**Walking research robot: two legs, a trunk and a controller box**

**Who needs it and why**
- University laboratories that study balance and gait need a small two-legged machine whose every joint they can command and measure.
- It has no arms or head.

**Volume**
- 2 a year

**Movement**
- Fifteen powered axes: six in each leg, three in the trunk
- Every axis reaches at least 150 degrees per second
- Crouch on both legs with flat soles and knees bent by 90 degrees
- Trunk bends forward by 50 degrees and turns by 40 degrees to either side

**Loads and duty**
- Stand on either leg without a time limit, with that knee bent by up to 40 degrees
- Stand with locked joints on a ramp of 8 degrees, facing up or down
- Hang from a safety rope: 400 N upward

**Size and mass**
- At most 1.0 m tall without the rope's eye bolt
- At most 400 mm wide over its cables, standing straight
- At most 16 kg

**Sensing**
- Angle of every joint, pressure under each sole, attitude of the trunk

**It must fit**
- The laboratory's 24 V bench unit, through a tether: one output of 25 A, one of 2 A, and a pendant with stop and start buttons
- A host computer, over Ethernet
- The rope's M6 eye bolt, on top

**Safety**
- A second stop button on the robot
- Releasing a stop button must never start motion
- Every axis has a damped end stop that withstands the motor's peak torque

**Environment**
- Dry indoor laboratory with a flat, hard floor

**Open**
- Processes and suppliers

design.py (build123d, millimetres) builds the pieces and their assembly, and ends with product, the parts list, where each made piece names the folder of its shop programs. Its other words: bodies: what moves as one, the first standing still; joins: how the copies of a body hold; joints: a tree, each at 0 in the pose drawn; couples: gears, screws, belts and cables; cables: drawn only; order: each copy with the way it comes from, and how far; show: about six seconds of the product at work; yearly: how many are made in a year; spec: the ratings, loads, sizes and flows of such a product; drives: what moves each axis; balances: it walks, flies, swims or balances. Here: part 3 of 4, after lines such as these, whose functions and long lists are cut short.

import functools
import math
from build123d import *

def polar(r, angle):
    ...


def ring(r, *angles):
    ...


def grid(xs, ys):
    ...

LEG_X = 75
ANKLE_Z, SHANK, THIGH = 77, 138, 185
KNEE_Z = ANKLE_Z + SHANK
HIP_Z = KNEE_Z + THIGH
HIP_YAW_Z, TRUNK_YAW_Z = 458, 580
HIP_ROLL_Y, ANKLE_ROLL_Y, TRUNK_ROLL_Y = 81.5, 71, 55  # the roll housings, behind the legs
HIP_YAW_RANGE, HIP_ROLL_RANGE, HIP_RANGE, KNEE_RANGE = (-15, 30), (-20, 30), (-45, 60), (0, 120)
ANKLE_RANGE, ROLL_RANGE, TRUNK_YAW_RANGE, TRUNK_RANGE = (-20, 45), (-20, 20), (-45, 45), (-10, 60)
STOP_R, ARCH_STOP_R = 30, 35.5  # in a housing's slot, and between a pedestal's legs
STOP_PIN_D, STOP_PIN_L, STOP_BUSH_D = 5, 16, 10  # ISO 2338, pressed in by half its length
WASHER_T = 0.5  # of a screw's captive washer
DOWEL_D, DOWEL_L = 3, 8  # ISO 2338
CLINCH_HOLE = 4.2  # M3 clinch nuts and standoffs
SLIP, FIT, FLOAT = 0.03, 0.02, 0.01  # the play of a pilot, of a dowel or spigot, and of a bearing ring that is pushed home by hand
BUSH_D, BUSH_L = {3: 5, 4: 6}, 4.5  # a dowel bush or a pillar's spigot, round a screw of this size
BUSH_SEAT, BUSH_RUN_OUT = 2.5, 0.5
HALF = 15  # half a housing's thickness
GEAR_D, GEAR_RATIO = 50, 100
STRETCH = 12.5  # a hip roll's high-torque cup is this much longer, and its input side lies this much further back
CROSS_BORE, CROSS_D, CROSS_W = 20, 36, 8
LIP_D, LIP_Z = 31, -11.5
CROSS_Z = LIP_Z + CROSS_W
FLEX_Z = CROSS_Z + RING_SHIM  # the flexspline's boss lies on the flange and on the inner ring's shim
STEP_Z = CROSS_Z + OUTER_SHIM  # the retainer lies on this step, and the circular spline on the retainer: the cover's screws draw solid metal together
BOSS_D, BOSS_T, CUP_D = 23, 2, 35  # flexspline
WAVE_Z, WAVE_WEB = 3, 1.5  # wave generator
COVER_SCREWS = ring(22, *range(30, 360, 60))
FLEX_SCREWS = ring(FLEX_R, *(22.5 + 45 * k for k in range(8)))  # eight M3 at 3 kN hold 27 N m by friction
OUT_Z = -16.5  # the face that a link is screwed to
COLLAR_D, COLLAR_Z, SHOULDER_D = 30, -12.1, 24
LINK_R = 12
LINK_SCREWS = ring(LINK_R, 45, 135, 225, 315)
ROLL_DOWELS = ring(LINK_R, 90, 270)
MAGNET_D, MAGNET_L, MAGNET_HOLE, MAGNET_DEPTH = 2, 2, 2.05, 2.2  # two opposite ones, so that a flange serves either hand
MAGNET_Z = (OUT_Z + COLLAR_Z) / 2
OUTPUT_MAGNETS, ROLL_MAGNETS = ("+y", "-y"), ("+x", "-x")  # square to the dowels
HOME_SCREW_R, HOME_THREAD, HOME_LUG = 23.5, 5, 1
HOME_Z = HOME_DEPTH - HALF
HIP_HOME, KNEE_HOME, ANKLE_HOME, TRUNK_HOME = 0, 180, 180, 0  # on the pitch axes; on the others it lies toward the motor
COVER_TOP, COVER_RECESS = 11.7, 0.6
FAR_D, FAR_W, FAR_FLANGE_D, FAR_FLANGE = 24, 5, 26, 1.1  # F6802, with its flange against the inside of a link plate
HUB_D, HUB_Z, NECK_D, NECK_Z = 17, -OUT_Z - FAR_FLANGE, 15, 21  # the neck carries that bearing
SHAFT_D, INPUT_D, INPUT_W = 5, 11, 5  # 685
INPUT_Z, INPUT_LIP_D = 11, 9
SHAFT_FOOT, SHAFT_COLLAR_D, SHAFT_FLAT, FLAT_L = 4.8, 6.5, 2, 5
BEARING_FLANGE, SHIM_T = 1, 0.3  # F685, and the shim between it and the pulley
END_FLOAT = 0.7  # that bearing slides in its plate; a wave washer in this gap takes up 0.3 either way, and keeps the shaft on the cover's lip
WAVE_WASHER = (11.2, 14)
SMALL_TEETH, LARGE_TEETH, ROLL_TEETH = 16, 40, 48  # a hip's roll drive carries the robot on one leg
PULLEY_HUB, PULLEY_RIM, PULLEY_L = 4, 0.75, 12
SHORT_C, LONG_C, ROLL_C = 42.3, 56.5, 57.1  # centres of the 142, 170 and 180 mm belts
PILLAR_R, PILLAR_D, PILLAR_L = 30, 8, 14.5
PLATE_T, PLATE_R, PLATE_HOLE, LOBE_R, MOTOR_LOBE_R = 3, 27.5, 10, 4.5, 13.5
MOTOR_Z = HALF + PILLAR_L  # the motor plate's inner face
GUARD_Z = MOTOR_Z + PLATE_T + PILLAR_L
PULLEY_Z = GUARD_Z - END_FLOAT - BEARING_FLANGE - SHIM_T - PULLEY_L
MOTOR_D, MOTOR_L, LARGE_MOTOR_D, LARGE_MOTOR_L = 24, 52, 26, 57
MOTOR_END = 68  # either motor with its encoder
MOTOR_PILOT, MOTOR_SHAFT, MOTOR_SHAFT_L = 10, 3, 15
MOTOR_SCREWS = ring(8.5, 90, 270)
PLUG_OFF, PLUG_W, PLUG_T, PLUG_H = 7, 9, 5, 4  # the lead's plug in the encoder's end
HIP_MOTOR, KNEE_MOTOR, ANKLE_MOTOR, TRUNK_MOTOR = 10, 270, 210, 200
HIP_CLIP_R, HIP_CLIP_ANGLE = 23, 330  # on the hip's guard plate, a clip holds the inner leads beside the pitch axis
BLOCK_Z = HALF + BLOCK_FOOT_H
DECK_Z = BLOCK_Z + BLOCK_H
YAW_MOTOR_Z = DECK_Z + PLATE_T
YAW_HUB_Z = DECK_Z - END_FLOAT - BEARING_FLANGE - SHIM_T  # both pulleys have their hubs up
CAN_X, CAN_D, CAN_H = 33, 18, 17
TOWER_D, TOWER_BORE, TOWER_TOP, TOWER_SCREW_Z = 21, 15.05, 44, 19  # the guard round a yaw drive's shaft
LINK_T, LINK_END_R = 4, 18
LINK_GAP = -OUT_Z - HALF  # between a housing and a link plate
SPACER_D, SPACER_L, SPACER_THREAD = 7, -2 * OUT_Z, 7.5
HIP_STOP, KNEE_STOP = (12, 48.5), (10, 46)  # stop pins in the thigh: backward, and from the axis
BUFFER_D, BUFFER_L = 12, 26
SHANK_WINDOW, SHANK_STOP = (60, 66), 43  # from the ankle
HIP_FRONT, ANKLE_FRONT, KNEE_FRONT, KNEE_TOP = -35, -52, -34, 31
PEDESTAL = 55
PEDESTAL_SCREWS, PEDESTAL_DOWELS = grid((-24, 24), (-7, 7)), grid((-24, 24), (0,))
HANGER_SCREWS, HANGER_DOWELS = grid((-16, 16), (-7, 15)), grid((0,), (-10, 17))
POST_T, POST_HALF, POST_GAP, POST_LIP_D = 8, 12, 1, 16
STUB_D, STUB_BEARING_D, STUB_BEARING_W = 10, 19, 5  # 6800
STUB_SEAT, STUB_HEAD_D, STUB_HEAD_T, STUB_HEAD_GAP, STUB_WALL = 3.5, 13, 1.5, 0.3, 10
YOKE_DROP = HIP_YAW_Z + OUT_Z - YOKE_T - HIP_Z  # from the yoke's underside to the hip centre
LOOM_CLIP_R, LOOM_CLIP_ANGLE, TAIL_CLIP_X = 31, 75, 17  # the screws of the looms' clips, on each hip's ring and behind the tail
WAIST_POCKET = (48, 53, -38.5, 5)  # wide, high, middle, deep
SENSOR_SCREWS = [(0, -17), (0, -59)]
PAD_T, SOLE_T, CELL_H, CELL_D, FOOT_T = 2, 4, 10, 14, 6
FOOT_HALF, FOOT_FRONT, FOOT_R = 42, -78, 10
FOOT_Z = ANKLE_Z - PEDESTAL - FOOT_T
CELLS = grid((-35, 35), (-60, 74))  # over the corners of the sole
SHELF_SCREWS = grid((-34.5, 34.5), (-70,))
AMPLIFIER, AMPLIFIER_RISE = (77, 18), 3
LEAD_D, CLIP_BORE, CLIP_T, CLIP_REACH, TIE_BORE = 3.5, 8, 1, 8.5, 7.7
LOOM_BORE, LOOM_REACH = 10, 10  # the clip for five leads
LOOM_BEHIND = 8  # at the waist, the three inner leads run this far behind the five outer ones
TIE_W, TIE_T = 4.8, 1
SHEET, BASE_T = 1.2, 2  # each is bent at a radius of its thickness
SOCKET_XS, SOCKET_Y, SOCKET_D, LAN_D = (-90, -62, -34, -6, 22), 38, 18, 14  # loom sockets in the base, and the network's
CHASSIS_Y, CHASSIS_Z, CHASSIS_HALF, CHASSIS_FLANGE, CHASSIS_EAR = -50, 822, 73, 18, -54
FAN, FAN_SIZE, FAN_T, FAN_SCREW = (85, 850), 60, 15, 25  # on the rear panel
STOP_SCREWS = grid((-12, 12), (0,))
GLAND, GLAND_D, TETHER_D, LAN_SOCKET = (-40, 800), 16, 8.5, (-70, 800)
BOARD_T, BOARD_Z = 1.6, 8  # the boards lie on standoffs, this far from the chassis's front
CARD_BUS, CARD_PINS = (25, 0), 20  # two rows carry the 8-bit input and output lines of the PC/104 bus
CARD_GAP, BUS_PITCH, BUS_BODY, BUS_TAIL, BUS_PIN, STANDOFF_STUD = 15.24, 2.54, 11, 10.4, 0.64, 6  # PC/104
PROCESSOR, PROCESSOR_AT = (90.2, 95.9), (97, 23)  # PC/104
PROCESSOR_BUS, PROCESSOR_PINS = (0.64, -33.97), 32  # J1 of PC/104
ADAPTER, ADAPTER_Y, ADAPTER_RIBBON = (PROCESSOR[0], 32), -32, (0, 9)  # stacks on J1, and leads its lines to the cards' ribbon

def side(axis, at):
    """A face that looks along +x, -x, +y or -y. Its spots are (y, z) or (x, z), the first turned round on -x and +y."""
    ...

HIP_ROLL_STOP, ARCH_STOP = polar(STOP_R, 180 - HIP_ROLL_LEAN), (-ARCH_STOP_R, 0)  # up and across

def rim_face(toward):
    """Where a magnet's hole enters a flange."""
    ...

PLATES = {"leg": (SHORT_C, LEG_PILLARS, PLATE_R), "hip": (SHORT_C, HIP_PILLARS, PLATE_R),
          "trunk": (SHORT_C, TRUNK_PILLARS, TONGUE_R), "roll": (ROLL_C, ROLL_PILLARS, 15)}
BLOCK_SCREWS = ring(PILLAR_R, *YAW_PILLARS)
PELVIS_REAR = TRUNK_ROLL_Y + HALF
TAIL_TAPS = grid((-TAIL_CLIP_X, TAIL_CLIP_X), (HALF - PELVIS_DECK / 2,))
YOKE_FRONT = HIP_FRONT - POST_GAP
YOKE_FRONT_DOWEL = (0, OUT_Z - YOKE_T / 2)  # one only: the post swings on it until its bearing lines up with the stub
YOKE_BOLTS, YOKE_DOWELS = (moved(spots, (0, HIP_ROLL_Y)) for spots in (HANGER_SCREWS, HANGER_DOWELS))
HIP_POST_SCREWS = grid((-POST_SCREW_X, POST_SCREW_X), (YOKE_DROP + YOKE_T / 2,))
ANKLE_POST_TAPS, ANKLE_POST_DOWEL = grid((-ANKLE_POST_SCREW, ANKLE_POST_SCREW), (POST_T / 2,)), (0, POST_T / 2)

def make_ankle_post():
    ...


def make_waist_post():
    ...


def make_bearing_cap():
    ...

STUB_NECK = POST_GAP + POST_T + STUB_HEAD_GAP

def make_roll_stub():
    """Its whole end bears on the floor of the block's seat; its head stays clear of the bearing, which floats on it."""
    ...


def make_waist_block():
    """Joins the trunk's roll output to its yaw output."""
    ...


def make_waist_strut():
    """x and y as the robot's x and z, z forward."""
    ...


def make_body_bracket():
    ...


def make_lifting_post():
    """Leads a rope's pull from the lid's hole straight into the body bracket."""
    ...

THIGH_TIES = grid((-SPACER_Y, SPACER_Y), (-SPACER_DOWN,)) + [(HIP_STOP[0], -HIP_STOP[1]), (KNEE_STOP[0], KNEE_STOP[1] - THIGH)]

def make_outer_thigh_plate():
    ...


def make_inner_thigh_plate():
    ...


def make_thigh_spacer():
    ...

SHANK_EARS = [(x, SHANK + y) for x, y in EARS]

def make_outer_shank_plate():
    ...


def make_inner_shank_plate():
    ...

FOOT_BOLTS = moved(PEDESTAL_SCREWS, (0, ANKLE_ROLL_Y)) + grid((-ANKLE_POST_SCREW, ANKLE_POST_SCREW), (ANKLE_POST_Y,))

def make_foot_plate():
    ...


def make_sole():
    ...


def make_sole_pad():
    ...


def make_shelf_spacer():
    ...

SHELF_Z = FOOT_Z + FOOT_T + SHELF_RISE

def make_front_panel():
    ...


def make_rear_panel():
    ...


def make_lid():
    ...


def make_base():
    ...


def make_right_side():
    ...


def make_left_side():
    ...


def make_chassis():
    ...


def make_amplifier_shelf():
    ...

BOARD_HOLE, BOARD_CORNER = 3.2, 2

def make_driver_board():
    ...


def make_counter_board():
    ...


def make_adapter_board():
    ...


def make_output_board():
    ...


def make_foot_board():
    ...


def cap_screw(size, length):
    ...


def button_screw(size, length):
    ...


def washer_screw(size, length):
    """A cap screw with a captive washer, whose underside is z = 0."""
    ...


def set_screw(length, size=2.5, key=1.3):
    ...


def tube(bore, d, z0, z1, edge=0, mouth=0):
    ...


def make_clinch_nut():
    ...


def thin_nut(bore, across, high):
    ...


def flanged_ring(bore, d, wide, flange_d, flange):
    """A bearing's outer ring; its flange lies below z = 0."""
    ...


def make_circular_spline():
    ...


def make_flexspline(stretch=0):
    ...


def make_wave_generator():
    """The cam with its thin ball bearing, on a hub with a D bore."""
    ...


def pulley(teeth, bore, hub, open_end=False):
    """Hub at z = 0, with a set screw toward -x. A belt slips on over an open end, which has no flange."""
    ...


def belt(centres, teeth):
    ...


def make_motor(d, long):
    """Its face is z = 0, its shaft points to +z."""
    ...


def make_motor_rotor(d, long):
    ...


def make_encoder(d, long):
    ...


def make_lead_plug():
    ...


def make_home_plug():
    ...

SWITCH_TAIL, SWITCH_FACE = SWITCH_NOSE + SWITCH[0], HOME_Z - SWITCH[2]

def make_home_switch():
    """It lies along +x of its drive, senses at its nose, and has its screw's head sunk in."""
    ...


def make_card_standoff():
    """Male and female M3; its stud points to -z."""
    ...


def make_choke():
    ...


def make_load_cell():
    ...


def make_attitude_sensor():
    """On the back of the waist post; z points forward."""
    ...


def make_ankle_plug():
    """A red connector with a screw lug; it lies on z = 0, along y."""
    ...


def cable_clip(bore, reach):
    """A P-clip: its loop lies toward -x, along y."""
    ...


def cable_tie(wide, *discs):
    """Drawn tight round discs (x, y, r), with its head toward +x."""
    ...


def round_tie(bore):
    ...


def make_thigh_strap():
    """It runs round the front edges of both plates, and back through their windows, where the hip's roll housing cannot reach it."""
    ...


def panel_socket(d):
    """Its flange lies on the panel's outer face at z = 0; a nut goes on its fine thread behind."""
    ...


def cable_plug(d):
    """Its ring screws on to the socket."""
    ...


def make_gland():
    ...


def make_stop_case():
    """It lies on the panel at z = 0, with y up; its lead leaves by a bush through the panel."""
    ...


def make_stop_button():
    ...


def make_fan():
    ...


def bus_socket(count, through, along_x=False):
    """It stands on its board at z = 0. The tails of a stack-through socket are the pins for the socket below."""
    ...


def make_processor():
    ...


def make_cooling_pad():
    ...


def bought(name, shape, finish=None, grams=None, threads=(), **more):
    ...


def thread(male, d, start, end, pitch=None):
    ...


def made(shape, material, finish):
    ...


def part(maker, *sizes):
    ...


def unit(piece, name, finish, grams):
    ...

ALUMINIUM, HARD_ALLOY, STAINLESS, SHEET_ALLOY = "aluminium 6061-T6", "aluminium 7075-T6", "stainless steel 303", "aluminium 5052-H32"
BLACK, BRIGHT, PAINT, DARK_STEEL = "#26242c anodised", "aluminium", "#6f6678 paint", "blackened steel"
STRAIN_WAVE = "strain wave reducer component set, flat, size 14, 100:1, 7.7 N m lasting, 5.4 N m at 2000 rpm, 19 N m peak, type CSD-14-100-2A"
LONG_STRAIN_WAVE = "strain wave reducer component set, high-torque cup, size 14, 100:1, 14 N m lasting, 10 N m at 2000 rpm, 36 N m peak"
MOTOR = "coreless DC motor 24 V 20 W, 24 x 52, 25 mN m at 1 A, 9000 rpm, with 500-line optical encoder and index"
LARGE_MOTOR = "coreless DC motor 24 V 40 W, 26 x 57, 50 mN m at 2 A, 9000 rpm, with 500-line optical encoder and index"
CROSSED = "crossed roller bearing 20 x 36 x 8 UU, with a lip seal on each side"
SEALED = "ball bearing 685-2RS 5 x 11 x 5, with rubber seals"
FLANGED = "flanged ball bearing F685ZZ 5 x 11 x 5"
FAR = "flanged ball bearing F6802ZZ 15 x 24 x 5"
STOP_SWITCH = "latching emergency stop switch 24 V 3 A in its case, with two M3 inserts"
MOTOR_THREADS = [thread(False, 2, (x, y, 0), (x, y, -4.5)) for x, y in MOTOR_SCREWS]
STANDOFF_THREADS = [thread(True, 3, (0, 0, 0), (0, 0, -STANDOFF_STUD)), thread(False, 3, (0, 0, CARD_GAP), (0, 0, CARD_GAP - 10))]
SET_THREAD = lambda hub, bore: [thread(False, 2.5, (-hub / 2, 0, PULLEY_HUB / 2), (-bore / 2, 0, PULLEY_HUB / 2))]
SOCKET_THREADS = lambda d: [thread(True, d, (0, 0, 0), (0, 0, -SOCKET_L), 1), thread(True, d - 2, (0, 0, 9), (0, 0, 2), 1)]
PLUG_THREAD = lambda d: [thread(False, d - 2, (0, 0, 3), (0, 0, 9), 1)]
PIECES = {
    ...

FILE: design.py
    "Ankle post": made(make_ankle_post, ALUMINIUM, BLACK),
    "Waist post": made(make_waist_post, ALUMINIUM, BLACK),
    "Bearing cap": made(make_bearing_cap, ALUMINIUM, BLACK),
    "Roll stub": made(make_roll_stub, STAINLESS, "stainless steel"),
    "Waist block": made(make_waist_block, ALUMINIUM, BLACK),
    "Waist strut": made(make_waist_strut, ALUMINIUM, BLACK),
    "Body bracket": made(make_body_bracket, ALUMINIUM, BLACK),
    "Lifting post": made(make_lifting_post, ALUMINIUM, BRIGHT),
    "Outer thigh plate": made(make_outer_thigh_plate, ALUMINIUM, BLACK),
    "Inner thigh plate": made(make_inner_thigh_plate, ALUMINIUM, BLACK),
    "Thigh spacer": made(make_thigh_spacer, ALUMINIUM, BRIGHT),
    "Outer shank plate": made(make_outer_shank_plate, ALUMINIUM, BLACK),
    "Inner shank plate": made(make_inner_shank_plate, ALUMINIUM, BLACK),
    "Foot plate": made(make_foot_plate, ALUMINIUM, BLACK),
    "Sole": made(make_sole, ALUMINIUM, BRIGHT),
    "Sole pad": made(make_sole_pad, "rubber", "black rubber"),
    "Shelf spacer": made(make_shelf_spacer, ALUMINIUM, BRIGHT),
    "Amplifier shelf": made(make_amplifier_shelf, SHEET_ALLOY, BRIGHT),
    "Base": made(make_base, SHEET_ALLOY, PAINT),
    "Chassis": made(make_chassis, SHEET_ALLOY, BRIGHT),
    "Right side": made(make_right_side, SHEET_ALLOY, PAINT),
    "Left side": made(make_left_side, SHEET_ALLOY, PAINT),
    "Lid": made(make_lid, SHEET_ALLOY, PAINT),
    "Front panel": made(make_front_panel, SHEET_ALLOY, PAINT),
    "Rear panel": made(make_rear_panel, SHEET_ALLOY, PAINT),
    "Driver board": made(make_driver_board, "FR4", "green plastic"),
    "Counter board": made(make_counter_board, "FR4", "green plastic"),
    "Output board": made(make_output_board, "FR4", "green plastic"),
    "Adapter board": made(make_adapter_board, "FR4", "green plastic"),
    "Foot board": made(make_foot_board, "FR4", "white plastic"),

    "Circular spline": bought(STRAIN_WAVE, make_circular_spline, "steel", 28),
    "Flexspline": bought(STRAIN_WAVE, make_flexspline, "steel", 10),
    "Wave generator": bought(STRAIN_WAVE, make_wave_generator, "steel", 22),
    "Long set circular spline": bought(LONG_STRAIN_WAVE, make_circular_spline, "steel", 42),
    "Long set flexspline": bought(LONG_STRAIN_WAVE, part(make_flexspline, STRETCH), "steel", 18),
    "Long set wave generator": bought(LONG_STRAIN_WAVE, make_wave_generator, "steel", 30),
    "Ring shim": bought("shim ring 20 x 24, from a set of 0.95 to 1.1 in steps of 0.01", part(tube, CROSS_BORE + 0.1, SHOULDER_D, CROSS_Z, FLEX_Z), "steel", 1.1),
    "Outer ring shim": bought("shim ring 31 x 36, from a set of 0.15 to 0.3 in steps of 0.01", part(tube, LIP_D, CROSS_D - 0.1, CROSS_Z, STEP_Z), "steel", 0.4),

    "Crossed roller outer ring": bought(CROSSED, part(tube, 26.1, CROSS_D, 0, CROSS_W, 0.3), "steel", 26),
    "Crossed roller inner ring": bought(CROSSED, part(tube, CROSS_BORE, 26, 0, CROSS_W, 0, 0.3), "steel", 14),
    "Input bearing outer ring": bought(SEALED, part(tube, 7, INPUT_D, 0, INPUT_W, 0.3), "steel", 1.3),
    "Input bearing inner ring": bought(SEALED, part(tube, SHAFT_D, 6.9, 0, INPUT_W, 0, 0.2), "steel", 0.6),
    "Guard bearing outer ring": bought(FLANGED, part(flanged_ring, 7, INPUT_D, INPUT_W, 12.5, BEARING_FLANGE), "steel", 1.5),
    "Guard bearing inner ring": bought(FLANGED, part(tube, SHAFT_D, 6.9, -BEARING_FLANGE, INPUT_W - BEARING_FLANGE), "steel", 0.6),
    "Far bearing outer ring": bought(FAR, part(flanged_ring, 18, FAR_D, FAR_W, FAR_FLANGE_D, FAR_FLANGE), "steel", 5.5),
    "Far bearing inner ring": bought(FAR, part(tube, NECK_D, 17.9, -FAR_FLANGE, FAR_W - FAR_FLANGE, 0, 0.3), "steel", 2.5),
    "Stub bearing outer ring": bought("BEARING 6800", part(tube, 13, STUB_BEARING_D, 0, STUB_BEARING_W, 0.3)),
    "Stub bearing inner ring": bought("BEARING 6800", part(tube, STUB_D, 12.9, 0, STUB_BEARING_W, 0, 0.3)),
    "Motor": bought(MOTOR, part(make_motor, MOTOR_D, MOTOR_L), "steel", 82, MOTOR_THREADS),
    "Motor rotor": bought(MOTOR, part(make_motor_rotor, MOTOR_D, MOTOR_L), "steel", 20),
    "Encoder": bought(MOTOR, part(make_encoder, MOTOR_D, MOTOR_L), "steel", 13),
    "Large motor": bought(LARGE_MOTOR, part(make_motor, LARGE_MOTOR_D, LARGE_MOTOR_L), "steel", 128, MOTOR_THREADS),
    "Large motor rotor": bought(LARGE_MOTOR, part(make_motor_rotor, LARGE_MOTOR_D, LARGE_MOTOR_L), "steel", 28),
    "Large motor encoder": bought(LARGE_MOTOR, part(make_encoder, LARGE_MOTOR_D, LARGE_MOTOR_L), "steel", 13),
    "Lead plug": bought("keyed and latched 8-way plug, 5 A, for motor, encoder and screen, with a 3-way branch socket", make_lead_plug, "white plastic", 0.6, material="PA6"),
    "Home plug": bought("keyed 3-way plug, 1.25 mm pitch", make_home_plug, "white plastic", 0.1, material="PA6"),
    "Home switch": bought("Hall sensor switch 5 V 3 mA, either pole, 20 mT, push-pull output, potted 12 x 5.8 x 3, with lead", make_home_switch, "black plastic", 0.6),
    "Home magnet": bought(f"MAGNET {MAGNET_D}x{MAGNET_L}", part(tube, 0, MAGNET_D, 0, MAGNET_L)),
    "Large pulley": bought("timing pulley 2 mm pitch, 40 teeth, bore 5", part(pulley, LARGE_TEETH, SHAFT_D + 0.02, 13), BRIGHT, 11, SET_THREAD(13, SHAFT_D)),
    "Roll pulley": bought("timing pulley 2 mm pitch, 48 teeth, bore 5", part(pulley, ROLL_TEETH, SHAFT_D + 0.02, 13), BRIGHT, 16, SET_THREAD(13, SHAFT_D)),
    "Small pulley": bought("timing pulley 2 mm pitch, 16 teeth, bore 3, one flange", part(pulley, SMALL_TEETH, MOTOR_SHAFT, 11, True), BRIGHT, 2.5, SET_THREAD(11, MOTOR_SHAFT)),
    "Bearing shim": bought("bearing spacer 5 x 6.5 x 0.3", part(tube, SHAFT_D + 0.1, SHAFT_COLLAR_D, -SHIM_T, 0), "steel", 0.03),
    "Wave washer": bought("wave spring washer 11.2 x 14 x 0.15, 1.2 high when free, 10 N at 0.7", part(tube, *WAVE_WASHER, 0, END_FLOAT), "steel", 0.07),
    "Short belt": bought("toothed belt 2 mm pitch, 142 x 6", part(belt, SHORT_C, LARGE_TEETH), "black rubber", 1.2, material="rubber"),
    "Long belt": bought("toothed belt 2 mm pitch, 170 x 6", part(belt, LONG_C, LARGE_TEETH), "black rubber", 1.4, material="rubber"),
    "Roll belt": bought("toothed belt 2 mm pitch, 180 x 6", part(belt, ROLL_C, ROLL_TEETH), "black rubber", 1.5, material="rubber"),
    "Motor choke": bought("potted motor choke 100 uH 4 A, 18 x 17, M3 stud", make_choke, BRIGHT, 14, [thread(True, 3, (0, 0, 0), (0, 0, -PLATE_T))]),
    "Buffer": bought("urethane bush 6.8 x 12 x 26", part(tube, SPACER_D - 0.2, BUFFER_D, -BUFFER_L / 2, BUFFER_L / 2, 0.5), "#9a9a9e plastic", 2.4, material="TPU"),
    "Stop bush": bought("urethane bush 4.8 x 10 x 8", part(tube, STOP_PIN_D - 0.2, STOP_BUSH_D, 0, STOP_PIN_L / 2, 0.5), "#9a9a9e plastic", 0.6, material="TPU"),
    "Load cell": bought("miniature load cell 500 N, safe to 750 N and to 150 N sideways, 14 x 10, M3", make_load_cell, DARK_STEEL, 8,
                        [thread(True, 3, (0, 0, 0), (0, 0, 0.5 - SOLE_T)), thread(False, 3, (0, 0, CELL_H), (0, 0, CELL_H - 6))]),
    "Board spacer": bought("nylon spacer 3.2 x 6 x 3", part(tube, BOARD_HOLE, 6, 0, AMPLIFIER_RISE), "white plastic", 0.1, material="PA6"),
    "Attitude sensor": bought("attitude sensor, three gyros and accelerometers, 5 V, serial, with brass M3 inserts", make_attitude_sensor, "black plastic", 22,
                              [thread(False, 3, (x, y, WAIST_POCKET[3]), (x, y, 0.5)) for x, y in SENSOR_SCREWS]),
    "Ankle plug": bought("inline connector 8-way 5 A with screw lug", make_ankle_plug, "#d8382c plastic", 4, material="PA6"),
    "Cable clip": bought("steel P-clip for 8 mm, black, rubber lined", part(cable_clip, CLIP_BORE, CLIP_REACH), DARK_STEEL, 1.5),
    "Loom clip": bought("steel P-clip for 10 mm, black, rubber lined", part(cable_clip, LOOM_BORE, LOOM_REACH), DARK_STEEL, 2),
    "Cable tie": bought("nylon cable tie 4.8 mm", part(round_tie, TIE_BORE), "black plastic", 0.1, material="PA6"),
    "Loom tie": bought("nylon cable tie 4.8 mm", part(cable_tie, TIE_W, (0, 0, LOOM_BORE / 2), (0, -LOOM_BEHIND, TIE_BORE / 2)), "black plastic", 0.3, material="PA6"),
    "Lead tie": bought("nylon cable tie 4.8 mm", part(round_tie, LEAD_D), "black plastic", 0.1, material="PA6"),
    "Thigh strap": bought("nylon cable tie 3.6 x 150", make_thigh_strap, "black plastic", 0.6, material="PA6"),
    "Bus socket": bought("socket 2 x 20, 2.54 mm, 11 high, with short tails", part(bus_socket, CARD_PINS, False), "black plastic", 4),
    "Stack socket": bought("stack-through socket 2 x 20, 2.54 mm, PC/104", part(bus_socket, CARD_PINS, True), "black plastic", 5),
    "Adapter socket": bought("stack-through socket 2 x 32, 2.54 mm, PC/104", part(bus_socket, PROCESSOR_PINS, True, True), "black plastic", 8),
    "Card standoff": bought("PC/104 standoff M3 x 15.24, male-female, aluminium", make_card_standoff, BRIGHT, 0.9, STANDOFF_THREADS),
    "Cooling pad": bought("thermal gap pad 3 W/mK, insulating, self-adhesive, 42 x 10 x 7", make_cooling_pad, "grey rubber", 7, material="silicone"),
    "Loom socket": bought("screened circular panel socket M18, 26-way, 4 A, each of the five in another keying", part(panel_socket, SOCKET_D), "chrome", 13, SOCKET_THREADS(SOCKET_D)),
    "Network socket": bought("circular panel socket M14, Ethernet and 6 ways of 3 A", part(panel_socket, LAN_D), "chrome", 9, SOCKET_THREADS(LAN_D)),
    "Loom plug": bought("screened circular cable plug, 26-way, 4 A, keyed to its socket", part(cable_plug, SOCKET_D), "black plastic", 11, PLUG_THREAD(SOCKET_D)),
    "Network plug": bought("circular cable plug, Ethernet and 6 ways of 3 A", part(cable_plug, LAN_D), "black plastic", 8, PLUG_THREAD(LAN_D)),
    "Socket nut": bought("panel nut M18 x 1", part(thin_nut, SOCKET_D, 22, 3), "chrome", 3, [thread(False, SOCKET_D, (0, 0, 0), (0, 0, 3), 1)]),
    "Network nut": bought("panel nut M14 x 1", part(thin_nut, LAN_D, 17, 3), "chrome", 2, [thread(False, LAN_D, (0, 0, 0), (0, 0, 3), 1)]),
    "Gland": bought("GLAND M16", make_gland, "black plastic"),
    "Gland nut": bought("gland lock nut M16 x 1.5", part(thin_nut, GLAND_D, 22, 5), "black plastic", 1.5, [thread(False, GLAND_D, (0, 0, 0), (0, 0, 5), 1.5)]),
    "Stop case": bought(STOP_SWITCH, make_stop_case, "yellow plastic", 28, [thread(False, 3, (x, y, 0), (x, y, 8)) for x, y in STOP_SCREWS]),
    "Stop button": bought(STOP_SWITCH, make_stop_button, "red plastic", 10),
    "Fan": bought("fan 24 V 1.5 W, 60 x 60 x 15, with M3 inserts", make_fan, "black plastic", 35,
                  [thread(False, 3, (x, y, 0), (x, y, FAN_T)) for x, y in grid((-FAN_SCREW, FAN_SCREW), (-FAN_SCREW, FAN_SCREW))]),
    "Processor card": bought("PC/104 processor module 5 V 5 W with Ethernet, serial port, watchdog contact, 32 analogue and 24 digital inputs", make_processor, "#1d5c34 plastic", 110),
    "Converter": unit("Converter", "DC-DC converter module 24 V to 5 V 4 A and 12 V 0.5 A, 30 W", BRIGHT, 70),
    "Relay": unit("Relay", "relay 24 V coil, 40 A contact and a mirror contact, with flyback diode", "black plastic", 35),
    "Hold relay": unit("Hold relay", "force-guided relay 24 V coil, 4 NO and 2 NC contacts of 6 A, on a screw socket", "black plastic", 35),
    "Precharge resistor": unit("Precharge resistor", "aluminium-housed resistor 22 ohm 10 W", BRIGHT, 6),
    "Shunt regulator": unit("Shunt regulator", "shunt regulator 27 V 20 A with its brake resistor, 25 W lasting, 200 J at once", BRIGHT, 50),
    "Fuse block": unit("Fuse block", "fuse block with return bar, five 15 A blade fuses and one of 3 A on a feed of its own", "black plastic", 45),
    "Dowel": bought("ISO2338 3x8", part(tube, 0, DOWEL_D, 0, DOWEL_L, 0.3)),
    "Stop pin": bought("ISO2338 5x16", part(tube, 0, STOP_PIN_D, 0, STOP_PIN_L, 0.5)),
    **{f"Dowel bush M{size}": bought(f"steel dowel bush {d} x {BUSH_L} for M{size}", part(tube, size + 0.2, d - FIT, 0, BUSH_L, 0.3), "steel", 0.4) for size, d in BUSH_D.items()},
    "Post stud": bought("ISO4026 M6x20", part(set_screw, 20, 6, 3), DARK_STEEL),
    "Set screw": bought("ISO4026 M2.5x4", part(set_screw, 4), "stainless steel"),
    "Short set screw": bought("ISO4026 M2.5x3", part(set_screw, 3), "stainless steel"),
    "Clinch nut": bought("CLINCH M3", make_clinch_nut),
    "Standoff": bought("STANDOFF M3x8", part(tube, 3, CLINCH_HOLE, 0, 8)),
    **{f"Cap screw M{size}x{length}": bought(f"ISO4762 M{size}x{length}", part(cap_screw, size, length), DARK_STEEL)
       for size, length in ((2, 5), (2, 6), (2.5, 8), (3, 6), (3, 8), (3, 10), (3, 12), (3, 22), (3, 35), (4, 10), (4, 12), (4, 16))},
    **{f"Washer screw M{size}x{length}": bought(f"socket cap screw M{size} x {length} with captive washer", part(washer_screw, size, length), finish, grams,
                                                [thread(True, size, (0, 0, min(0, WASHER_T - length + 18)), (0, 0, WASHER_T - length))])
       for size, length, finish, grams in ((2.5, 6, "stainless steel", 0.5), (3, 45, "stainless steel", 2.9), (3, 60, DARK_STEEL, 3.7))},
    **{f"Button screw M{size}x{length}": bought(f"ISO7380 M{size}x{length}", part(button_screw, size, length), "stainless steel")
       for size, length in ((3, 5), (3, 6), (3, 8), (3, 20), (4, 16), (4, 20))},
}


# ================================================================ Where everything goes, and in which order
# Every screw goes in with medium threadlocker. The gear's grease is shut in by the sealed bearings at both ends, and by
# anaerobic sealant on the retainer's face and the cover's rim. Once homed, the controller keeps the limbs from meeting.

places = {name: [] for name in PIECES}
bodies = {"pelvis": []}
joins, joints, couples, drives, order, wiring = [], [], [], [], [], []
plugs = {}  # for each axis: the body that carries its motor, and its plug's place
switches = {}  # and the place at which the lead leaves its home switch
OVER = Rot(180, 0, 0)


def put(piece, place, body):
    places[piece].append(place)
    copy = f"{piece}-{len(places[piece])}"
    bodies.setdefault(body, []).append(copy)
    return copy


def several(piece, place, spots, z, body, turn=Rot()):
    return [put(piece, place * Pos(x, y, z) * turn, body) for x, y in spots]


def frame(at, x, z):
    return Plane(at, x_dir=x, z_dir=z).location


def across(x, z, hand):
    """A pitch axis: its z points to the robot's left (hand 1) or right (-1), its y up."""
    return frame((x, 0, z), (0, hand, 0), (hand, 0, 0))


def backward(x, y, z):
    return frame((x, y, z), (-1, 0, 0), (0, 1, 0))


def forward(x, y, z):
    return frame((x, y, z), (1, 0, 0), (0, -1, 0))


def point(place, x=0, y=0, z=0):
    return [round(v, 3) for v in (place * Pos(x, y, z)).position]


def way(place, x=0, y=0, z=1):
    return [round(b - a, 5) + 0 for a, b in zip(place.position, (place * Pos(x, y, z)).position)]


def step(copies, direction=None, travel=45):
    copies = [copies] if isinstance(copies, str) else list(copies)
    return {"put": copies, "from": list(direction), "travel": travel} if direction else {"put": copies}


def group(name, steps):
    order.append({"group": name, "steps": steps})
    return "@" + name


def bearing(kind, place, fixed, seat_, moving):
    """Both rings of a ball bearing. The outer one is pressed into its seat, if one is named; the inner one slides on."""
    outer, inner = put(f"{kind} bearing outer ring", place, fixed), put(f"{kind} bearing inner ring", place, moving)
    joins.extend([[outer, seat_, "press"]] if seat_ else [])
    return [outer, inner]


def dowel_step(holder, face, spots, body):
    """Dowels, pressed by half their length into a face."""
    dowels = several("Dowel", face, spots, -DOWEL_L / 2, body)
    joins.extend([dowel, holder, "press"] for dowel in dowels)
    return step(dowels, way(face), 15)


def bush_step(face, spots, size, body):
    return step(several(f"Dowel bush M{size}", face, spots, -BUSH_SEAT, body), way(face), 10)


def clip_steps(piece, lug, body, screw):
    return [step(put(piece, lug, body), way(lug), 15), step(put(screw, lug * Pos(0, 0, CLIP_T), body), way(lug), 20)]


UP, DOWN, FRONT, BACK = (0, 0, 1), (0, 0, -1), (0, -1, 0), (0, 1, 0)
EFFICIENCY, MOTOR_RPM = 0.7, 9000
MOTOR_RATED, LARGE_MOTOR_RATED, MOTOR_PEAK = 0.025, 0.05, 0.09  # N m at 1 A, at 2 A, and either motor at the driver's 3.6 A
GEAR_RATED, LONG_GEAR_RATED = 7.7, 14  # N m, the mean that a set bears


class Drive:
    """One axis. Its housing stands at `at` on the body `held`; its output flange belongs to the body `link`."""

    def __init__(self, name, at, held, link, motor, dowel=0, turn=1, hand=1, yaw=False, roll=False, large_motor=False, long_set=False, home=None):
        self.name, self.at, self.held, self.link, self.yaw, self.roll = name, at, held, link, yaw, roll
        self.turn, self.large_motor, self.long_set = turn * hand, large_motor, long_set
        self.centres, self.teeth, self.belt_piece = (ROLL_C, ROLL_TEETH, "Roll belt") if roll else (LONG_C, LARGE_TEETH, "Long belt") if yaw else (SHORT_C, LARGE_TEETH, "Short belt")
        self.back = at * Pos(0, 0, STRETCH * long_set)  # the input side stands here
        self.toward = self.back * Rot(0, 0, motor if hand > 0 else 180 - motor)  # its x points at the motor
        home = motor if home is None else home
        self.home = at * Rot(0, 0, home if hand > 0 else 180 - home)  # its x points at the home switch
        self.output = at * Rot(0, 0, dowel)
        self.input, self.rotor = f"{name} input", f"{name} rotor"
        self.inward, self.outward = way(at), way(at, z=-1)

    def output_steps(self):
        rings = [put("Crossed roller outer ring", self.at * Pos(0, 0, LIP_Z), self.held), put("Crossed roller inner ring", self.at * Pos(0, 0, LIP_Z), self.link)]
        flange = put("Roll flange" if self.roll else "Output flange", self.output, self.link)
        dowels = dowel_step(flange, self.output * Pos(0, 0, OUT_Z) * OVER, ROLL_DOWELS if self.roll else [(LINK_R, 0)], self.link)
        steps = [step(flange), dowels]
        for toward in ROLL_MAGNETS if self.roll else OUTPUT_MAGNETS:
            floor = self.output * rim_face(toward).location * Pos(0, MAGNET_Z, -MAGNET_DEPTH)
            magnet = put("Home magnet", floor, self.link)
            joins.append([magnet, flange, "glue"])
            steps.append(step(magnet, way(floor), 8))
        switch = put("Home switch", self.home, self.held)
        screw = put("Cap screw M2x5", self.home * Pos(HOME_SCREW_R, 0, HOME_Z - HOME_LUG) * OVER, self.held)
        switches[self.name] = self.home * Pos(SWITCH_TAIL, 0, (SWITCH_FACE + HOME_Z) / 2)
        shims = [put("Ring shim", self.at, self.link), put("Outer ring shim", self.at, self.held)]
        return [step(rings, self.inward, 55), step(group(f"{self.name} flange", steps), self.outward), step(shims, self.inward, 55),
                step(switch, self.outward, 15), step(screw, self.outward, 15)]

    def gear_steps(self):
        gear = lambda piece: f"Long set {piece.lower()}" if self.long_set else piece
        retainer_ = put("Long retainer" if self.long_set else "Bearing retainer", self.at, self.held)
        self.flexspline = put(gear("Flexspline"), self.output, self.link)
        flex_screws = several("Cap screw M3x22" if self.roll else "Cap screw M3x8", self.output, FLEX_SCREWS, FLEX_Z + BOSS_T, self.link)
        spline = put(gear("Circular spline"), self.back, self.held)
        self.cover = put("Input cover", self.back, self.held)
        self.shaft = put("Yaw input shaft" if self.yaw else "Input shaft", self.toward, self.input)
        rings = bearing("Input", self.back * Pos(0, 0, INPUT_Z), self.held, self.cover, self.input)
        self.wave = put(gear("Wave generator"), self.toward, self.input)
        end_screw = put("Cap screw M2.5x8", self.back * Pos(0, 0, WAVE_Z) * OVER, self.input)
        cover = group(f"{self.name} cover", [step(self.cover), step(rings, self.inward, 20), step(self.shaft, self.inward, 25),
                                             step(self.wave, self.outward, 15), step(end_screw, self.outward, 15)])
        cover_screws = several("Cap screw M3x35" if self.long_set else "Cap screw M3x22", self.back, COVER_SCREWS, COVER_TOP, self.held)
        return [step(copies, self.inward, 55) for copies in (retainer_, self.flexspline, flex_screws[::2], flex_screws[1::2], spline, cover, cover_screws)]

    def stop_steps(self, holder, spot=(0, STOP_R)):
        """The stop pin and its bush, in the link that faces the housing."""
        face = self.at * Pos(*spot, OUT_Z)
        pin, bush = put("Stop pin", face * Pos(0, 0, -STOP_PIN_L / 2), self.link), put("Stop bush", face, self.link)
        joins.extend([[pin, holder, "press"], [bush, pin, "press"]])
        return [step(pin, self.inward, 15), step(bush, self.inward, 15)]

    def link_step(self, length=8, thick=LINK_T):
        return step(several(f"Cap screw M3x{length}", self.output, LINK_SCREWS, OUT_Z - thick, self.link, OVER), self.outward, 20)

    def far_bearing(self, plate):
        """Pressed into a link plate beforehand, up to its flange; with the plate it slides on to the cover's neck."""
        rings = bearing("Far", self.at * Pos(0, 0, -OUT_Z), self.link, plate, self.held)
        return group(f"{self.name} far plate", [step(plate), step(rings, self.outward, 15)])

    def motor_steps(self, face, clock, hub_z):
        """The motor goes on its plate aside. Its face stands at `face`, with z along its shaft."""
        can, rotor, encoder = ("Large motor", "Large motor rotor", "Large motor encoder") if self.large_motor else ("Motor", "Motor rotor", "Encoder")
        self.motor, self.armature = put(can, face, self.held), put(rotor, face, self.rotor)
        encoder = put(encoder, face * Rot(0, 0, clock), self.held)
        plug = put("Lead plug", face * Rot(0, 0, clock), self.held)
        plugs[self.name] = self.held, face * Rot(0, 0, clock) * Pos(PLUG_OFF, 0, -MOTOR_END - PLUG_H)
        home_plug = put("Home plug", face * Rot(0, 0, clock), self.held)
        joins.extend([[plug, encoder, "press"], [home_plug, plug, "press"]])
        screws = several("Cap screw M2x6", face, MOTOR_SCREWS, PLATE_T, self.held)
        hub = face * Pos(0, 0, hub_z) * Rot(0, 0, 180)
        self.small = put("Small pulley", hub, self.rotor)
        grub = put("Set screw", hub * Pos(-1.25 - 4, 0, PULLEY_HUB / 2) * Rot(0, -90, 0), self.rotor)
        wiring.extend([step(plug, way(face, z=-1), 8), step(home_plug, way(face, z=-1), 6)])
        return [step([self.motor, self.armature, encoder], way(face, z=-1), 25), step(screws, way(face), 20), step(self.small, way(face), 20), step(grub, way(face, 1, 0, 0), 20)]

    def pulley_steps(self, hub, plate_z):
        """The shaft's pulley and its outer bearing, which stays on the shaft when its plate is lifted off. Gives their steps, and the belt's."""
        self.large = put("Roll pulley" if self.roll else "Large pulley", hub, self.input)
        grub = put("Set screw", hub * Pos(-SHAFT_FLAT - 4, 0, PULLEY_HUB / 2) * Rot(0, -90, 0), self.input)
        flange = self.back * Pos(0, 0, plate_z - END_FLOAT)
        shim = put("Bearing shim", flange * Pos(0, 0, -BEARING_FLANGE), self.input)
        rings = bearing("Guard", flange, self.held, None, self.input)
        end_screw = put("Washer screw M2.5x6", flange * Pos(0, 0, INPUT_W - BEARING_FLANGE), self.input)
        washer = put("Wave washer", flange, self.held)
        self.belt = put(self.belt_piece, hub * Pos(0, 0, (PULLEY_HUB + PULLEY_L) / 2), self.held)
        fitted = {"put": [self.belt], "in_place": "wound"}  # an endless belt, looped over the shaft's free end
        return [step(self.large, self.inward, 25), step(shim, self.inward, 15), step(rings, self.inward, 15), step(end_screw, self.inward, 15),
                step(washer, self.inward, 15), step(grub, way(self.toward, -1, 0, 0), 12)], fitted

    def belt_steps(self, kind, clock=0):
        """Pitch and roll drives: the pulleys run between two plates on pillars."""
        lay = self.toward if self.turn > 0 else self.toward * OVER
        spots = ring(PILLAR_R, *(self.turn * a for a in PLATES[kind][1]))
        inner = several("Pillar", self.toward, spots, HALF, self.held)
        plate = put(f"{kind.title()} motor plate", lay * Pos(0, 0, self.turn * (MOTOR_Z + PLATE_T / 2)), self.held)
        motor = group(f"{self.name} motor", [step(plate), *self.motor_steps(self.toward * Pos(self.centres, 0, MOTOR_Z), clock, PULLEY_Z - MOTOR_Z)])
        outer = several("Pillar", self.toward, spots, MOTOR_Z + PLATE_T, self.held)
        shaft_steps, belt_step = self.pulley_steps(self.toward * Pos(0, 0, PULLEY_Z), GUARD_Z)
        guard = put(f"{kind.title()} guard plate", lay * Pos(0, 0, self.turn * (GUARD_Z + PLATE_T / 2)), self.held)
        screws = several("Washer screw M3x45", self.toward, spots, GUARD_Z + PLATE_T, self.held)
        return [step(inner, self.inward, 50), step(motor, self.inward, 95), *shaft_steps, step(outer, self.inward, 30), belt_step,
                step(guard, self.inward, 15), step(screws, self.inward, 55)]

    def block_steps(self):
        """Yaw drives: the motor stands on a block, and the plate's tongue steadies the shaft. The belt goes over the shaft before the
        plate does; its other end is slipped on to the motor's pulley from below, where the block is open."""
        bushes = lambda z: bush_step(self.toward * Pos(0, 0, z), BLOCK_SCREWS, 3, self.held)
        block_foot, block, deck = (put(piece, self.toward, self.held) for piece in ("Block foot", "Motor block", "Yaw motor plate"))
        choke = put("Motor choke", self.toward * Pos(CAN_X, 0, YAW_MOTOR_Z), self.held)
        motor = self.motor_steps(self.toward * Pos(LONG_C, 0, YAW_MOTOR_Z) * OVER, 180, YAW_MOTOR_Z - YAW_HUB_Z)
        guard = put("Shaft guard", self.at, self.held)
        guard_screw = put("Short set screw", self.at * Pos(0, -NECK_D / 2 - 3, TOWER_SCREW_Z) * Rot(90, 0, 0), self.held)
        shaft_steps, belt_step = self.pulley_steps(self.toward * Pos(0, 0, YAW_HUB_Z) * OVER, DECK_Z)
        deck = group(f"{self.name} motor", [step(deck), step(choke, UP, 15), *motor])
        screws = several("Washer screw M3x60", self.toward, BLOCK_SCREWS, YAW_MOTOR_Z, self.held)
        return [step(guard, UP, 60), step(guard_screw, FRONT, 15), bushes(HALF), step(block_foot, UP, 60), *shaft_steps, bushes(BLOCK_Z), step(block, UP, 50),
                belt_step, bushes(DECK_Z), step(deck, UP, 30), step(screws, UP, 70)]

    def axis(self, on, moves, direction, span, at=None, **more):
        """The joint, and the two shafts that turn with it."""
        hinge = lambda name, a, b, where: {"name": name, "type": "hinge", "on": a, "moves": b, "at": where, "axis": list(direction)}
        joints.append({**hinge(self.name, on, moves, at or point(self.at)), "range": list(span), **more})
        joints.append(hinge(self.input, self.held, self.input, point(self.at)))
        joints.append(hinge(self.rotor, self.held, self.rotor, point(self.toward, self.centres)))
        couples.append({"follows": self.input, "drive": self.name, "ratio": -GEAR_RATIO if self.held == on else GEAR_RATIO, "between": [self.wave, self.flexspline], "unit": True})
        couples.append({"follows": self.rotor, "drive": self.input, "between": [self.small, self.large], "belt": self.belt})
        ratio = GEAR_RATIO * self.teeth / SMALL_TEETH
        rated = min((LARGE_MOTOR_RATED if self.large_motor else MOTOR_RATED) * ratio * EFFICIENCY, LONG_GEAR_RATED if self.long_set else GEAR_RATED)
        drives.append({"joint": self.name, "by": [self.motor, self.armature], "rated": round(rated, 1),
                       "peak": round(MOTOR_PEAK * ratio * EFFICIENCY, 1), "speed": MOTOR_RPM * 6 / ratio, "brake": False})


def front_bearing(piece, face, held, link):
    """A post, the steps that give it its bearing, and those of the stub through it into the block whose front is `face`."""
    post_ = put(piece, face * Pos(0, 0, POST_GAP), held)
    rings = bearing("Stub", face * Pos(0, 0, POST_GAP + POST_T - STUB_BEARING_W), held, post_, link)
    screw = put("Button screw M4x20", face * Pos(0, 0, STUB_NECK + STUB_HEAD_T), link)
    return post_, [step(post_), step(rings, FRONT, 15)], [step(put("Roll stub", face, link), FRONT, 25), step(screw, FRONT, 30)]


def roll_steps(drive, clock):
    """The roll housing goes on its block first; the gear's screws then hold both together."""
    piece, face, spots = ("Hip roll housing", side("+y", YOKE_DROP), HANGER_DOWELS) if drive.long_set else ("Roll housing", side("-y", -PEDESTAL), PEDESTAL_DOWELS)
    housing = put(piece, drive.at, drive.held)
    half = group(f"{drive.name} housing", [step(housing), dowel_step(housing, drive.at * face.location, spots, drive.held), *drive.output_steps()])
    return [step(half, BACK, 20), *drive.gear_steps(), *drive.belt_steps("roll", clock)]


def foot(name, x, body, ankle):
    """The foot plate with its post, and what goes on it once it hangs on the ankle."""
    floor, face = Pos(x, 0, 0), forward(x, ANKLE_FRONT, ANKLE_Z)
    plate = put("Foot plate", floor * Pos(0, 0, FOOT_Z), body)
    post_, post_steps, stub_steps = front_bearing("Ankle post", face, body, ankle)
    post_ = group(f"{name} ankle post", post_steps + [dowel_step(post_, face * Pos(0, 0, POST_GAP) * side("-y", -PEDESTAL).location, [ANKLE_POST_DOWEL], body)])
    sole, pad = put("Sole", floor * Pos(0, 0, PAD_T), body), put("Sole pad", floor, body)
    joins.append([pad, sole, "glue"])
    cells = several("Load cell", floor, CELLS, PAD_T + SOLE_T, body)
    sole = group(f"{name} sole", [step(sole), step(pad, DOWN, 10), step(cells, UP, 15)])
    bolts = several("Cap screw M4x12", floor, FOOT_BOLTS, FOOT_Z, body, OVER)
    cell_screws = several("Cap screw M3x10", floor, CELLS, FOOT_Z + FOOT_T, body)
    spacers = several("Shelf spacer", floor, SHELF_SCREWS, FOOT_Z + FOOT_T, body)
    shelf = put("Amplifier shelf", floor * Pos(0, 0, SHELF_Z), body)
    tab_screw = put("Button screw M3x8", forward(x, FOOT_FRONT - SHEET, FOOT_Z + FOOT_T / 2), body)
    rests = several("Board spacer", floor, SHELF_SCREWS, SHELF_Z + SHEET, body)
    amplifier = put("Foot board", floor * Pos(0, SHELF_SCREWS[0][1], AMPLIFIER_Z), body)
    screws = several("Button screw M3x20", floor, SHELF_SCREWS, AMPLIFIER_Z + BOARD_T, body)
    plate = group(f"{name} foot plate", [step(plate), step(post_, UP, 15), step(bolts[4:], DOWN, 20)])
    return [step(plate, DOWN, 80), step(bolts[:4], DOWN, 20), *stub_steps,
            step(sole, DOWN, 20), step(cell_screws, UP, 15), step(spacers, UP, 15), step(shelf, FRONT, 25), step(tab_screw, FRONT, 15),
            step(rests, UP, 10), step(amplifier, FRONT, 25), step(screws, UP, 25)]


AMPLIFIER_Z = SHELF_Z + SHEET + AMPLIFIER_RISE


def loom_clip(s):
    """On top of a hip's ring, with its loop outside."""
    x, y = polar(1, LOOM_CLIP_ANGLE)
    return frame((s * (LEG_X + LOOM_CLIP_R * x), LOOM_CLIP_R * y, HIP_YAW_Z + HALF), (-s * x, -y, 0), UP)


def tail_clip(s):
    return frame((s * TAIL_CLIP_X, PELVIS_REAR, HIP_YAW_Z + TAIL_TAPS[0][1]), (-s, 0, 0), BACK)


def hip_clip(s):
    """On the hip's guard plate, with its loop toward the axis."""
    y, z = polar(HIP_CLIP_R, HIP_MOTOR + HIP_CLIP_ANGLE)
    return frame((s * (LEG_X - GUARD_Z - PLATE_T), y, HIP_Z + z), BACK, (-s, 0, 0))

def leg(name, s):
    """One leg, s = 1 on the robot's left. Gives the steps that hang it on the pelvis."""
    x, hand, outside, inside = s * LEG_X, name.title(), (s, 0, 0), (-s, 0, 0)
    yoke_, hip, thigh, shank, ankle, foot_ = (f"{name} {link}" for link in ("yoke", "hip", "thigh", "shank", "ankle", "foot"))
    yaw = Drive(f"{name} hip yaw", Pos(x, 0, HIP_YAW_Z), "pelvis", yoke_, 0, 270, hand=s, yaw=True)
    hip_roll = Drive(f"{name} hip roll", backward(x, HIP_ROLL_Y, HIP_Z), yoke_, hip, 180, hand=s, roll=True, large_motor=True, long_set=True)
    hip_pitch = Drive(f"{name} hip pitch", across(x, HIP_Z, -s), hip, thigh, HIP_MOTOR, 270, hand=-s, home=HIP_HOME)
    knee = Drive(f"{name} knee", across(x, KNEE_Z, s), shank, thigh, KNEE_MOTOR, 90, turn=-1, hand=s, large_motor=True, home=KNEE_HOME)
    ankle_pitch = Drive(f"{name} ankle pitch", across(x, ANKLE_Z, s), ankle, shank, ANKLE_MOTOR, 90, hand=s, home=ANKLE_HOME)
    ankle_roll = Drive(f"{name} ankle roll", backward(x, ANKLE_ROLL_Y, ANKLE_Z), foot_, ankle, 180, hand=s, roll=True)

    def core(drive, piece, roll=None, stop=None):
        block = put(f"{hand} {piece}", drive.at, drive.held)
        steps = [step(block), *drive.output_steps(), *drive.gear_steps()]
        return group(f"{drive.name} unit", steps + (roll.stop_steps(block, stop) + roll_steps(roll, 0) if roll else []))

    def clip(sense, y, z, body):
        """A cable clip on a link plate, with its loop in front of its screw."""
        return clip_steps("Cable clip", frame((x + sense * (LINK_T - OUT_Z), y, z), BACK, (sense, 0, 0)), body, "Cap screw M3x10")

    hip_unit = core(hip_pitch, "hip block", hip_roll, (s * HIP_ROLL_STOP[1], HIP_ROLL_STOP[0]))
    knee_unit = core(knee, "knee housing")
    ankle_unit = core(ankle_pitch, "ankle block", ankle_roll, ARCH_STOP[::-1])

    # shank
    inner_face, outer_face = across(x + s * OUT_Z, ANKLE_Z, -s), across(x - s * OUT_Z, ANKLE_Z, s)
    ear_bushes = lambda face: bush_step(face * Pos(0, 0, -LINK_GAP), SHANK_EARS, 4, shank)
    ear_screws = lambda face: step(several("Cap screw M4x16", face, SHANK_EARS, LINK_T, shank), way(face), 25)
    ankle_pin, ankle_buffer = (put(piece, across(x, ANKLE_Z + SHANK_STOP, 1), shank) for piece in ("Thigh spacer", "Buffer"))
    joins.append([ankle_buffer, ankle_pin, "press"])
    steps = [step(knee_unit), ear_bushes(inner_face), step(put("Inner shank plate", inner_face, shank), inside, 20), ear_screws(inner_face),
             step(ankle_unit, outside, 70), ankle_pitch.link_step(), step(ankle_pin, outside, 45), *clip(-s, 0, ANKLE_Z + SHANK_STOP, shank), step(ankle_buffer, outside, 45),
             ear_bushes(outer_face), step(ankle_pitch.far_bearing(put("Outer shank plate", outer_face, shank)), outside, 60), ear_screws(outer_face)]

    # thigh
    middle = across(x, HIP_Z, 1)
    reach = s * (LINK_T / 2 - OUT_Z)
    inner, outer = put("Inner thigh plate", middle * Pos(0, 0, -reach), thigh), put("Outer thigh plate", middle * Pos(0, 0, reach), thigh)
    spacers = several("Thigh spacer", middle, THIGH_TIES, 0, thigh)
    buffers = several("Buffer", middle, THIGH_TIES[2:], 0, thigh)
    joins.extend([buffer, pin, "press"] for buffer, pin in zip(buffers, spacers[2:]))

    def tie_steps(sense):
        screws = several("Cap screw M3x10", middle, THIGH_TIES[:3], sense * (LINK_T - OUT_Z), thigh, Rot() if sense > 0 else OVER)
        return [step(screws, (sense, 0, 0), 20), *clip(sense, KNEE_STOP[0], KNEE_Z + KNEE_STOP[1], thigh)]

    steps += [step(hip_pitch.far_bearing(inner), inside, 20), knee.link_step(), step(spacers, outside, 45), *tie_steps(-s), step(buffers, outside, 45),
              step(hip_unit, outside, 90), step(knee.far_bearing(outer), outside, 60), hip_pitch.link_step(), *tie_steps(s)]
    steps += hip_pitch.belt_steps("hip", 180 + s * HIP_MOTOR) + clip_steps("Cable clip", hip_clip(s), hip, "Button screw M3x5")
    steps += knee.belt_steps("leg") + ankle_pitch.belt_steps("leg")
    lug = outer_face * Pos(0, SHANK_STOP, LINK_T) * Rot(0, 0, 0 if s > 0 else 180)
    steps += [step(put("Ankle plug", lug, shank), outside, 40), step(put("Cap screw M3x12", lug * Pos(0, 0, 2), shank), outside, 40)]
    whole = group(f"{name} leg", steps + foot(name, x, foot_, ankle))

    # on the pelvis
    yoke = put("Hip yoke", yaw.at, yoke_)
    yoke = group(f"{name} yoke with pins", [step(yoke), *yaw.stop_steps(yoke), dowel_step(yoke, yaw.at * side("-y", YOKE_FRONT).location, [YOKE_FRONT_DOWEL], yoke_)])
    before = [*yaw.output_steps(), *yaw.gear_steps(), step(yoke, DOWN, 20), yaw.link_step(), *yaw.block_steps(),
              *clip_steps("Loom clip", loom_clip(s), "pelvis", "Button screw M3x6"), *clip_steps("Cable clip", tail_clip(s), "pelvis", "Button screw M3x6")]
    _, post_steps, stub_steps = front_bearing("Hip post", forward(x, HIP_FRONT, HIP_Z), yoke_, hip)
    after = [step(whole, DOWN, 60), step(several("Cap screw M4x16", yaw.at, YOKE_BOLTS, OUT_Z, yoke_), UP, 25), step(group(f"{name} hip post", post_steps), FRONT, 30),
             *stub_steps, step(several("Cap screw M4x16", forward(x, YOKE_FRONT, HIP_Z), HIP_POST_SCREWS, POST_T, yoke_), FRONT, 25)]

    yaw.axis("pelvis", yoke_, (0, 0, s), HIP_YAW_RANGE)
    other = "right" if s > 0 else "left"
    hip_roll.axis(yoke_, hip, (0, -s, 0), HIP_ROLL_RANGE, [x, 0, HIP_Z], after={f"{other} hip roll": 20})  # past 6 degrees inward, the other leg makes way
    hip_pitch.axis(hip, thigh, (-1, 0, 0), HIP_RANGE)
    knee.axis(thigh, shank, (1, 0, 0), KNEE_RANGE, after={hip_pitch.name: 45, ankle_pitch.name: 30})  # the heel clears the hip up to 70 degrees with the thigh back, and past 100 only in a crouch
    ankle_pitch.axis(shank, ankle, (-1, 0, 0), ANKLE_RANGE)
    ankle_roll.axis(ankle, foot_, (0, -s, 0), ROLL_RANGE, [x, 0, ANKLE_Z])
    return before, after


CHASSIS_FACE = backward(0, CHASSIS_Y, CHASSIS_Z)
COUNTER_Z = BOARD_Z + BOARD_T + CARD_GAP
ADAPTER_AT = PROCESSOR_AT[0], PROCESSOR_AT[1] + ADAPTER_Y


def clinched(piece, nuts, name):
    """A sheet with its nuts pressed in: (kind, places, the way they come from)."""
    steps = [step(piece)]
    for kind, spots, direction in nuts:
        copies = [put(kind, spot, "body") for spot in spots]
        joins.extend([copy, piece, "press"] for copy in copies)
        steps.append(step(copies, direction, 12))
    return group(name, steps)
